We need our own one-litre lab bottle with a screw cap, for labs that mix, sterilise, store and pour culture media, buffers and light-sensitive reagents. Plan on 100,000 a year. It's a mid-priced product that gets reused for years, so don't strip it to the bone. People must be able to see the liquid and spot cloudiness, yet light below about 500 nm has to stay out. It should hold 1000 mL with at least 100 mL of air above, weigh under 750 g empty, and show the contents to within 25 mL between 100 and 900 mL.

It has to fit what labs already own. Carriers and shaker clamps take a round body 101 ± 1 mm across and 225 ± 1 mm high without the cap. Neck and cap are both GL45 to DIN 168-1, 4 mm pitch, one right-hand start, and each must work with other GL45 ware. Neck thread: major 44.3 to 45.0, minor 41.6 to 42.3 mm, bore 30 ± 0.3, 24 mm clear below the rim. Cap thread: major 45.15 to 45.55, minor 42.45 to 42.85, 23.6 mm deep inside.

Everything goes through steam at 121 °C again and again, half an hour at a time, and then onto a cool bench. The cap must be able to sit loose and vent without coming off. Some bottles live at -20 °C with liquids that don't freeze. They get wiped with 70% ethanol or bleach, and whatever comes apart must do so by hand for the washer. Closed by hand, a full bottle mustn't leak upside down. It should stand on a 10 degree slope, full or empty, and drain by tipping without being turned right over. The last drop must not run down the neck or into the thread; that's the complaint we hear most.

---

**What the brief comes down to**

- Full, the bottle weighs about 0.65 + 1.0 = 1.65 kg, or 16 N in the hand.
- Upside down, the closure holds back at most 225 mm of water, about 0.022 bar. Sealing is a matter of fit and heat more than pressure.
- Between 20 and 121 °C a plastic part 38 mm across grows by about 0.23 mm a side (19 mm × 0.00012 × 100 K), while glass hardly moves. This governs everything plastic on the neck.
- Body and thread sizes are given. The profile between them, the seal and the drip control are free.

**Decisions**

1. **Borosilicate glass 3.3 for the body.** Polypropylene survives the steam but is too hazy to show cloudiness. Polycarbonate is clear but breaks down with repeated steaming. Soda-lime glass is cheaper, but a 40 K difference through the wall stresses it to about 16 MPa (70,000 × 9e-6 × 40 / 1.56). Borosilicate sees about 5 MPa (64,000 × 3.3e-6 × 40 / 1.6), and annealed glass should be kept near 7 MPa.

2. **Amber stain on the outside.** Amber glass melted as such needs its own furnace run. A fired stain lets the bottle share a clear melt, and the inside stays plain glass.

3. **A 35.5 degree cone between body and neck.** The inside slopes at about 35 degrees from the axis, so it drains once tipped past 90 + 35 = 125 degrees. A flatter 60 degree shoulder would need 150. A slimmer 25 degree cone drains sooner but is 17 mm taller, which costs about 70 mL and leaves only some 45 mL of air. As built, 1000 mL stands about 157 mm up, at the top of a small upright step that marks the level. The cone above adds about 93 mL and the bore 23 mL.

4. **A 4.1 mm wall.** The bottle comes to about 650 g with its cap. A 6 mm wall adds about 64 cm³ in the cylinder alone, or 143 g, and breaks the 750 g limit.

5. **A hollow base on a standing ring.** The middle is raised 1.2 mm, so the bottle rests on a ring about 75 mm across and doesn't rock on a bulge. Even with the centre of mass at half height, it tips only at atan(37.7 / 113) = 18 degrees.

6. **A scale fired on, not ground in.** Ground lines start cracks. White enamel ticks every 50 mL run from 100 to 900 mL, with 14.8 mm for each 100 mL. They are placed from the inside volume and lie on the cylinder, where the screen can print them; only the 900 mL tick runs about 1 mm into the shoulder curve, which falls away by less than 0.1 mm there. Numerals are artwork on the same screen, and aren't in the model yet.

7. **A conical lip in the cap as the seal.** A separate liner is one more wetted piece to clean and lose. A straight plug with 0.18 mm squeeze a side would range from 0.03 to 0.33 mm as the bore varies by ± 0.3 mm. A 20 degree cone finds its own depth: the widest bore takes it only 0.15 / tan 20° = 0.4 mm deeper. A stop rib lands on the rim after 0.8 mm, so a worn lip can't bring the roof down on the pouring edge.

8. **A separate plastic pouring ring.** Water wets a glass rim and creeps down the neck. It wets polypropylene poorly and breaks away at a thin edge. The ring's edge is 0.5 mm thick and stands 0.5 mm above the rim. Its dish slopes inward to a shoulder flush with the glass, so the last drop runs back.

9. **A barb to hold that ring.** The ring is stretched 0.15 mm a side over a 38 mm glass bead. Heat takes up that stretch at about 85 °C, so friction alone would let go in the autoclave. A barb 37.3 mm across sits under the bead and still catches by 0.33 - 0.23 = 0.10 mm a side at 121 °C, at nominal sizes.

10. **Medical polypropylene for cap and ring.** It bears 121 °C steam, ethanol and bleach, and is springy enough for the lip and the barb.

**The cap on its thread**

The threads overlap by 11.1 mm, or 2.8 turns. Loosened one turn to vent, the cap keeps 1.8 turns. The cone leaves the mouth in the first eighth of a turn, which opens the gas path along the thread. The lead angle is 1.7 degrees against a friction angle near 14, so the cap stays where it is left. Forty ribs give wet gloves a hold; an estimated closing torque of 2.1 N m means about 82 N round the 51.3 mm grip.

**Making 100,000 a year**

- **Bottle:** blown in a split mould, with a neck ring for the thread and a plunger for the bore. This suits the volume; working each bottle from tube is too slow. It asks for rounded corners. The 48.5 mm collar gives the take-out tongs a hold. Annealing, staining and printing follow.
- **Cap:** injection moulded on an unscrewing core, with a central sprue, 0.8 degrees of draft and no undercut on the lip.
- **Pouring ring:** injection moulded and gated under its foot, away from the pouring edge. The cavity leaves first, so the ring is free to stretch off the core.
- **Threads:** drawn as plain 45 mm cylinders. The tools form the helix, at 44.7 mm on the neck and 45.3 mm in the cap.
- **Bought parts:** none.

**Assembly**

1. Gauge the annealed bottle at thread, bore, bead and rim.
2. Stain, print and fire it; check the marks by weighing water.
3. Press the ring on, flare up, until it snaps all round.
4. Screw the cap on until the cone is tight.
5. Leak-test samples upside down.

**Check against the brief**

- Body 101 × 225 mm: met as drawn, at 101.1 mm over the enamel and 225.5 mm over the pouring ring. That leaves the glass only 0.5 mm to grow in height.
- GL45 neck and cap: met on the major diameters from the tools, the 30 mm bore and the 23.6 mm cap depth. The minor diameters are to be gauged on the finished threads. The neck is clear for 24 mm down to the collar, apart from a root fillet that rises 0.7 mm and stays within 43 mm across. Sealing with other GL45 ware is to be tested. Ware that seals flat across the whole rim would touch the pouring ring first, so the ring comes off for it, and the drip edge with it; whether that will do has to be asked of the buyer.
- 1000 mL plus 100 mL of air: met as drawn, about 116 mL. The 16 mL of slack equals 36 g of glass (16 × 2.23), so the gob must be held closer than that.
- Under 750 g: met, about 650 g.
- Contents within 25 mL: to be tested, once the numerals are drawn. At 900 mL, 0.6 mm of error in the inside radius uses it all.
- Light below 500 nm kept out, liquid visible: to be tested, on the fired stain and through the roof of the cap.
- 10 degree slope: met against tipping, at 18 degrees or better. Sliding on a wet bench is to be tested, since it takes a friction of 0.18 to hold.
- Draining by tipping: met, about 125 degrees.
- Steam at 121 °C: materials suit it. The ring is only partly covered: with the smallest bead and largest ring, the barb stops catching near 100 °C and the ring merely rests in place until it cools. That stays open: before release the barb and its groove must go deeper by more than 0.05 mm a side (0.15 + 0.23 - 0.33), or both diameters be held closer. Repeated cycles and the cool bench are to be tested.
- Loose venting: met, 1.8 turns held. The bottle must never be heated with the cap tight, as the glass can burst. A plain cap would leave that unsaid, so its roof reads LOOSEN CAP over TO HEAT, in letters 5 mm high. The gate dimple parts the two lines, so the order to loosen comes first and is safe when read alone. They are moulded 0.3 mm deep, so they can't be wiped off, and leave 1.7 mm of roof beneath.
- No leak upside down: to be tested. At -20 °C the squeeze falls from 0.18 to about 0.11 mm a side, and polypropylene relaxes with time and heat. It also loses toughness in the cold, so knocks on the cap at -20 °C are to be tested too.
- Ethanol and bleach: materials suit them; the fired colours are to be tested.
- Apart by hand: to be tested. I estimate 30 N to peel the ring off and 70 N to press it on, with tight pairs much stiffer.
- No drip down the neck: to be tested.
- Mid-range cost: not costed. The glass, its firing and both mouldings have yet to be priced.

One more trade-off is uneven glass: about 7 mm at the heel and 9 mm at the collar, against 4.1 mm in the wall. Annealing has to be timed for the thickest place.

design.py (build123d, millimetres) builds the pieces and their assembly, and ends with product, the parts list, where each made piece names the folder of its shop programs. Its other words: bodies: what moves as one, the first standing still; joints: a tree, each at 0 in the pose drawn; after: joints that move first; holds_by: the pair that keeps a setting, or hand, or load; flexible: thin and springy; stops: copies that meet at the end of a range; order: each copy with the way it comes from, and how far; show: about six seconds of the product at work; comes_out: pulls right out; bends: pressed aside as the other moves; yearly: how many are made in a year; spec: the ratings, loads, sizes and flows of such a product; lead: screwed in along its way; tolerances: datums, sizes and fits that matter, by piece.

FILE: design.py
"""Amber glass media bottle, 1000 mL, with a GL45 screw cap and a pouring ring."""
from math import cos, pi, radians, sin, sqrt, tan

from build123d import *


# GL45 (DIN 168-1), neck and cap
THREAD_D, THREAD_ROOT_D, PITCH = 45, 42.3, 4  # both plain at one size; the tools give the neck 44.7 and the cap 45.3
BORE_D, NECK_CLEAR, CAP_DEPTH = 30, 24, 23.6  # the plunger holds the bore to +-0.3; rim to collar; inside the cap

# Bottle
BODY_D, HEIGHT = 101, 225
STAND_D = 76
SEAM_D, SEAM_Z, HEEL_Z = 96, 5, 16  # the heel draws in to the seam round the base
SHOULDER_Z, STEP_D, STEP_Z, STEP_H = 146, 90, 154, 3
CONE_ANGLE, NECK_D = 35.5, 43.4
COLLAR_D, COLLAR_H = 48.5, 4
WALL, FLOOR_Z, THROAT_Z, MOUTH_R = 4.1, 5.6, 193, 1.5  # inside
PUSH_UP_D, PUSH_UP = 56, 1.2  # hollow under the base
THREAD_Z0, THREAD_Z1 = 205, 220
BEAD_D, BEAD_H, BEAD_R, GROOVE_D, LEDGE_Z = 38, 2, 0.6, 37.2, 221.2  # seat of the pouring ring
RAMP = 35  # degrees from the axis, under the glass bead and on the ring's barb

# Graduation: white enamel, printed and fired on the unbroken wall
MARKS_ML = range(100, 901, 50)
SCALE_AT, LONG_TICK, SHORT_TICK = -38, 43, 21  # degrees round the body
TICK_W, LINE_W, ENAMEL_T = 0.9, 0.6, 0.1  # the enamel is drawn thicker than it fires

# Cap, from its mouth up
EDGE_R, DRAFT = 1.8, 0.8
BAND_D, BAND_H = 53, 5.5
GRIP_D, RIBS, RIB_R, FLUTE_R, FLUTE_DEPTH = 51.3, 40, 0.6, 2.4, 0.65
ROOF, HEADROOM, MOUTH_D, MOUTH_H = 2, 2, 48, 4  # headroom over the glass rim
LIP_TIP_D, LIP_ROOT_D, LIP_T, LIP_ANGLE = 29.5, 31.2, 0.6, 20  # the sealing cone, which the thread wedges into the mouth
LIP_SQUEEZE = 0.18  # a side, at the closing torque; a wider bore takes the cone deeper
STOP_D, STOP_W, RESERVE = 34.6, 0.8, 0.8  # a rib that lands on the rim only after this further travel
DIMPLE_D, DIMPLE_DEPTH = 5, 0.3  # round the gate
WARNING, WARNING_Y, WARNING_DEPTH = ("LOOSEN CAP", "TO HEAT"), 7.5, 0.3  # sunk in the roof, a line on either side of the dimple
LETTER_W, LETTER_H, LETTER_PITCH, STROKE_W = 2.4, 4.3, 3.9, 0.7  # width and height between the middles of the strokes
LETTERS = {  # straight strokes between nine points, numbered from 1 at the bottom left to 9 at the top right
    " ": "", "A": "14863 46", "C": "9713", "E": "9713 46", "H": "17 46 39", "L": "713",
    "N": "1739", "O": "17931", "P": "17964", "S": "974631", "T": "79 28"}

# Pouring ring, unstretched, from its foot up
RING_H, RING_WALL, FLARE_D, EDGE_T, EDGE_RISE = 4, 0.6, 41, 0.5, 0.5  # the edge stands above the glass rim
RING_GRIP, CATCH, BARB_Z = 0.15, 0.25, 1  # stretch on the glass bead, and the barb under it
BEAD_TOL, RING_TOL = 0.2, 0.1  # plus or minus, on the diameters of the glass bead and of the ring's bore
RING_BORE_R, RING_Z = BEAD_D / 2 - RING_GRIP, HEIGHT + EDGE_RISE - RING_H

BODY_R, ROOM_R, NECK_R, ROOT_R = BODY_D / 2, BODY_D / 2 - WALL, NECK_D / 2, THREAD_ROOT_D / 2
CONE_TOP_Z = STEP_Z + STEP_H + (STEP_D - NECK_D) / 2 / tan(radians(CONE_ANGLE))
COLLAR_Z = HEIGHT - NECK_CLEAR - COLLAR_H / 2
GROOVE_Z = HEIGHT - BEAD_H - (BEAD_D - GROOVE_D) / 2 / tan(radians(RAMP))
CAP_H, CAP_Z = CAP_DEPTH + ROOF, HEIGHT + HEADROOM - CAP_DEPTH
FREE_ANGLE = round(360 * (THREAD_Z1 - CAP_Z - BAND_H) / PITCH)  # the threads part after 2.8 turns

# Half sections: (r, z) is a corner, (r, z, R) a rounded corner
BOTTLE_OUTSIDE = [
    (0, PUSH_UP), (PUSH_UP_D / 2, PUSH_UP, 20), (STAND_D / 2 - 3, 0, 10), (STAND_D / 2 + 4, 0, 12),  # base
    (SEAM_D / 2, SEAM_Z, 1), (BODY_R, HEEL_Z, 45),  # heel
    (BODY_R, SHOULDER_Z, 22), (STEP_D / 2, STEP_Z, 1.5), (STEP_D / 2, STEP_Z + STEP_H, 3),  # shoulder and step
    (NECK_R, CONE_TOP_Z, 20),
    (NECK_R, COLLAR_Z - COLLAR_H / 2, 0.8), (COLLAR_D / 2, COLLAR_Z - COLLAR_H / 4, 1.2),  # collar
    (COLLAR_D / 2, COLLAR_Z + COLLAR_H / 4, 1.2), (ROOT_R, COLLAR_Z + COLLAR_H / 2, 1),
    (ROOT_R, THREAD_Z0 - 1, 1), (THREAD_D / 2, THREAD_Z0), (THREAD_D / 2, THREAD_Z1),  # relief and GL45 thread
    (ROOT_R, LEDGE_Z, 0.8), (GROOVE_D / 2, LEDGE_Z, 0.8), (GROOVE_D / 2, GROOVE_Z, 0.8),  # ledge and groove
    (BEAD_D / 2, HEIGHT - BEAD_H, BEAD_R), (BEAD_D / 2, HEIGHT, BEAD_R), (0, HEIGHT)]  # bead and rim
BOTTLE_INSIDE = [
    (0, FLOOR_Z), (ROOM_R, FLOOR_Z, 13), (ROOM_R, SHOULDER_Z - 1, 18),
    (STEP_D / 2 - WALL, STEP_Z - 1, 4), (STEP_D / 2 - WALL, STEP_Z + STEP_H - 1, 4), (BORE_D / 2, THROAT_Z, 20),
    (BORE_D / 2, HEIGHT, MOUTH_R), (STOP_D / 2, HEIGHT), (STOP_D / 2, HEIGHT + 1), (0, HEIGHT + 1)]  # rounded mouth


def half_section(corners):
    with BuildSketch() as section:
        Polygon(*[corner[:2] for corner in corners], align=None)
        for r, z, radius in (corner for corner in corners if len(corner) == 3):
            fillet(section.vertices().sort_by_distance((r, z, 0))[0], radius)
    return Plane.XZ * section.face()


def lean(height):
    """What the draft takes off a radius over this height."""
    return height * tan(radians(DRAFT))


def level(ml):
    """Height at which this much liquid stands in the bottle."""
    room, datum = Solid.revolve(half_section(BOTTLE_INSIDE), 360, Axis.Z), SHOULDER_Z / 2
    below = room.split(Plane.XY.offset(datum), Keep.BOTTOM).volume
    return round(datum + (1000 * ml - below) / (pi * ROOM_R**2), 1)


TICKS = {LONG_TICK: [level(ml) for ml in MARKS_ML[::2]], SHORT_TICK: [level(ml) for ml in MARKS_ML[1::2]]}
SCALE_Z0, SCALE_Z1 = min(TICKS[LONG_TICK]), max(TICKS[LONG_TICK])


def make_bottle():
    with BuildPart() as bottle:
        revolve(half_section(BOTTLE_OUTSIDE), Axis.Z)
        revolve(half_section(BOTTLE_INSIDE), Axis.Z, mode=Mode.SUBTRACT)
        for arc, heights in TICKS.items():
            with BuildSketch(Plane.XZ.rotated((0, 0, -arc / 2))):
                with Locations(*[(BODY_R, z) for z in heights]):
                    Rectangle(2 * ENAMEL_T, TICK_W)
            revolve(axis=Axis.Z, revolution_arc=arc)
        with Locations((BODY_R, 0, (SCALE_Z0 + SCALE_Z1) / 2)):  # upright line
            Box(2 * ENAMEL_T, LINE_W, SCALE_Z1 - SCALE_Z0)
    return bottle.part


def cap_outside():
    with BuildPart() as outside:
        for z in (BAND_H, CAP_H):  # ribs with flutes between them
            radius = GRIP_D / 2 - lean(z - BAND_H)
            with BuildSketch(Plane.XY.offset(z)) as grip:
                Circle(radius)
                with PolarLocations(radius - FLUTE_DEPTH + FLUTE_R, RIBS):
                    Circle(FLUTE_R, mode=Mode.SUBTRACT)
                fillet(grip.vertices(), RIB_R)
        loft(ruled=True)
        revolve(half_section([  # rounded top edge and dimple
            (0, BAND_H), (BAND_D / 2, BAND_H), (radius, CAP_H, EDGE_R), (DIMPLE_D / 2, CAP_H),
            (DIMPLE_D / 2 - 1, CAP_H - DIMPLE_DEPTH), (0, CAP_H - DIMPLE_DEPTH),
        ]), Axis.Z, mode=Mode.INTERSECT)
        revolve(half_section([(0, 0), (BAND_D / 2, 0), (BAND_D / 2 - lean(BAND_H), BAND_H, 0.5), (0, BAND_H)]), Axis.Z)
    return outside.part


def lip_z(d):
    """Height in the cap at which the sealing cone has this diameter; it bears on the rounded mouth 3 under the ceiling."""
    angle = radians(LIP_ANGLE)
    seal_r = BORE_D / 2 + MOUTH_R * (1 - cos(angle)) + LIP_SQUEEZE
    seal_z = CAP_DEPTH - HEADROOM - MOUTH_R * (1 - sin(angle))
    return seal_z + (d / 2 - seal_r) / tan(angle)


def cap_inside():
    stop_out, stop_in, stop_z = (STOP_D + STOP_W) / 2, (STOP_D - STOP_W) / 2, CAP_DEPTH - HEADROOM + RESERVE
    root_r, root_z, tip_r, tip_z = LIP_ROOT_D / 2, lip_z(LIP_ROOT_D), LIP_TIP_D / 2, lip_z(LIP_TIP_D)
    with BuildPart() as inside:
        revolve(half_section([
            (0, 0), (MOUTH_D / 2 + 0.4, 0), (MOUTH_D / 2, 0.4), (MOUTH_D / 2 - lean(MOUTH_H), MOUTH_H, 1),  # lead-in
            (THREAD_D / 2, BAND_H), (THREAD_D / 2, CAP_DEPTH, 0.5),  # GL45 thread
            (stop_out + 0.1, CAP_DEPTH, 0.4), (stop_out, stop_z), (stop_in, stop_z), (stop_in - 0.1, CAP_DEPTH, 0.4),  # stop rib
            (root_r + lean(CAP_DEPTH - root_z), CAP_DEPTH, 0.4), (root_r, root_z), (tip_r, tip_z),  # lip, free of undercuts
            (tip_r - LIP_T, tip_z), (tip_r - LIP_T - lean(CAP_DEPTH - tip_z), CAP_DEPTH, 0.4), (0, CAP_DEPTH),
        ]), Axis.Z)
    return inside.part


def warning_strokes():
    """The four corners of each stroke of the warning."""
    for line, y in zip(WARNING, (WARNING_Y, -WARNING_Y)):
        for place, letter in enumerate(line):
            x = (place - (len(line) - 1) / 2) * LETTER_PITCH
            for path in LETTERS[letter].split():
                points = [Vector(x + ((n - 1) % 3 - 1) * LETTER_W / 2, y + ((n - 1) // 3 - 1) * LETTER_H / 2)
                          for n in map(int, path)]
                for start, end in zip(points, points[1:]):
                    along = (end - start).normalized() * (STROKE_W / 2)
                    across = Vector(-along.Y, along.X)
                    yield start - along - across, end + along - across, end + along + across, start - along + across


def make_cap():
    with BuildPart() as cap:
        add(cap_outside())
        add(cap_inside(), mode=Mode.SUBTRACT)
        with BuildSketch(Plane.XY.offset(CAP_H)):
            for corners in warning_strokes():
                Polygon(*corners, align=None)
        extrude(amount=-WARNING_DEPTH, mode=Mode.SUBTRACT)
    return cap.part


def make_pouring_ring():
    bore, crest, outer = RING_BORE_R, RING_BORE_R - CATCH, RING_BORE_R + RING_WALL
    rim, chamfer = RING_H - EDGE_RISE, BEAD_R * (2 - sqrt(2))  # the shoulder lies at 45 degrees on the bead's round edge
    with BuildPart() as ring:
        revolve(half_section([
            (BEAD_D / 2, 0), (outer, 0), (outer + lean(rim), rim - 0.5, 1),
            (FLARE_D / 2, RING_H - EDGE_T), (FLARE_D / 2, RING_H), (FLARE_D / 2 - EDGE_T, RING_H),  # pouring edge
            (bore - chamfer, rim), (bore, rim - chamfer),  # shoulder, flush with the rim so that the last drop runs back
            (bore, BARB_Z + CATCH / tan(radians(RAMP))), (crest, BARB_Z, 0.5),  # barb, ramped both ways
        ]), Axis.Z)
    return ring.part


if __name__ == "__main__":
    assembly = Compound(children=[
        Location((0, 0, 0), (0, 0, SCALE_AT)) * make_bottle(),  # Bottle-1
        Location((0, 0, RING_Z)) * make_pouring_ring(),  # Pouring ring-1
        Location((0, 0, CAP_Z)) * make_cap(),  # Cap-1
    ])

NECK_THREAD = {"male": True, "d": THREAD_D, "pitch": PITCH, "from": [0, 0, THREAD_Z0], "to": [0, 0, THREAD_Z1]}
CAP_THREAD = {"male": False, "d": THREAD_D, "pitch": PITCH, "from": [0, 0, BAND_H], "to": [0, 0, CAP_DEPTH - 0.5]}
UP, MOUTH, BLUE = [0, 0, 1], [0, 0, HEIGHT], "#0560c8 plastic"
RIBS_AT = [GRIP_D / 2, 0, CAP_Z + (BAND_H + CAP_H) / 2]
CAP_ON_NECK, RING_ON_BEAD = ["Cap-1", "Bottle-1"], ["Pouring ring-1", "Bottle-1"]
CAP_GRIP = {"joint": "unscrew", "grip": "Cap-1", "at": RIBS_AT, "hold": "Bottle-1", "by": [CAP_ON_NECK], "source": "worked"}
BODY_GRIP = {"grip": "Bottle-1", "at": [BODY_R, 0, SHOULDER_Z / 2], "by": ["weight"], "source": "worked"}  # the whole bottle moves
RING_HOLD = {"joint": "peel", "grip": "Pouring ring-1", "at": [FLARE_D / 2, 0, RING_Z + RING_H - EDGE_T / 2],
             "hold": "Bottle-1", "by": [RING_ON_BEAD], "source": "worked"}
EMPTY_N, FULL_N, CAP_N = 6.4, 16.2, 0.12
SEAL_ANGLE = round(360 * LIP_SQUEEZE / tan(radians(LIP_ANGLE)) / PITCH)  # the cone leaves the mouth after an eighth of a turn
OPENING = [[0, 0], [3, 1100], [SEAL_ANGLE, 20]]  # degrees, N mm

product = {
    "name": "Amber glass media bottle, 1000 mL, GL45",
    "yearly": 100000,
    "pieces": {
        "Bottle": {"folder": "bottle", "material": "borosilicate glass 3.3", "finish": "#c84600 glass", "threads": [NECK_THREAD]},  # stained amber outside
        "Pouring ring": {"folder": "pouring_ring", "material": "PP medical", "finish": BLUE, "flexible": True},
        "Cap": {"folder": "cap", "material": "PP medical", "finish": BLUE, "threads": [CAP_THREAD]},
    },
    "bodies": {"bottle": ["Bottle-1"], "ring": ["Pouring ring-1"], "cap": ["Cap-1"]},
    "joints": [
        {"name": "unscrew", "type": "screw", "on": "bottle", "moves": "cap", "at": MOUTH, "axis": UP, "pitch": PITCH,
         "range": [0, FREE_ANGLE], "comes_out": True, "holds_by": CAP_ON_NECK},  # then the cap lifts straight off
        {"name": "peel", "type": "slide", "on": "bottle", "moves": "ring", "at": MOUTH, "axis": UP, "after": {"unscrew": FREE_ANGLE},
         "range": [0, RING_H], "comes_out": True, "holds_by": RING_ON_BEAD},  # the ring snaps over the glass bead
    ],
    "stops": [{"joint": "unscrew", "at": 0, "between": CAP_ON_NECK}, {"joint": "peel", "at": 0, "between": RING_ON_BEAD}],
    "bends": [RING_ON_BEAD],
    "tolerances": {
        "Bottle": {"features": [{"at": [BEAD_D / 2, 0, HEIGHT - BEAD_H / 2], "size": [-BEAD_TOL, BEAD_TOL]}]},
        "Pouring ring": {"features": [{"at": [RING_BORE_R, 0, RING_H / 2], "size": [-RING_TOL, RING_TOL]}]},
    },
    "order": [
        {"put": ["Bottle-1"]},
        {"put": ["Pouring ring-1"], "from": UP, "travel": 2 * RING_H},
        {"put": ["Cap-1"], "from": UP, "travel": CAP_H, "lead": PITCH, "at": MOUTH},
    ],
    "show": [{"move": {"unscrew": FREE_ANGLE}, "seconds": 3}, {"move": {"unscrew": 0}, "seconds": 3}],
    "spec": {
        "size": [BODY_D, BODY_D, CAP_Z + CAP_H],
        "grams": 650,
        "mates": [["Bottle-1", "GL45 neck"], ["Cap-1", "GL45 cap"]],
        "wetted": ["Bottle-1", "Cap-1", "Pouring ring-1"],
        "meets": ["water", "ethanol", "bleach", "autoclave"],
        "range_c": [-20, 121],
        "flows": [{"of": "water", "bar": 0.02, "in": [0, 0, SHOULDER_Z], "out": [BODY_R, 0, HEIGHT],
                   "open": {"unscrew": FREE_ANGLE}, "shut": {"unscrew": 0}}],
        "acts": [
            {"act": "lift", **BODY_GRIP, "from": 0, "to": 100, "curve": [[0, 0], [1, EMPTY_N], [100, EMPTY_N]]},
            {"act": "screw cap open", **CAP_GRIP, "from": 0, "to": FREE_ANGLE, "curve": [*OPENING, [FREE_ANGLE, 10]]},
            {"act": "lift the cap off", "grip": "Cap-1", "at": RIBS_AT, "hold": "Bottle-1", "by": ["weight"], "source": "worked",
             "from": 0, "to": CAP_H, "curve": [[0, 0], [1, CAP_N], [CAP_H, CAP_N]]},
            {"act": "tilt and pour out", **BODY_GRIP, "from": 0, "to": 130,
             "curve": [[0, FULL_N], [67, FULL_N], [80, 12.9], [90, 9.3], [105, EMPTY_N], [130, EMPTY_N]]},
            {"act": "screw cap close", **CAP_GRIP, "from": FREE_ANGLE, "to": 0, "curve": [[FREE_ANGLE, 10], [SEAL_ANGLE, 20], [0, 2100]]},
            {"act": "loosen to vent in the autoclave", **CAP_GRIP, "from": 0, "to": 360, "curve": [*OPENING, [360, 10]]},
            {"act": "peel the pouring ring off", **RING_HOLD, "from": 0, "to": RING_H,  # by one edge
             "curve": [[0, 0], [0.5, 28], [2.5, 30], [RING_H, 0]]},
            {"act": "press the pouring ring on", **RING_HOLD, "from": RING_H, "to": 0,  # two thumbs, walked round
             "curve": [[RING_H, 0], [3.2, 0], [2.4, 70], [0.7, 30], [0, 35]]},
        ],
    },
}
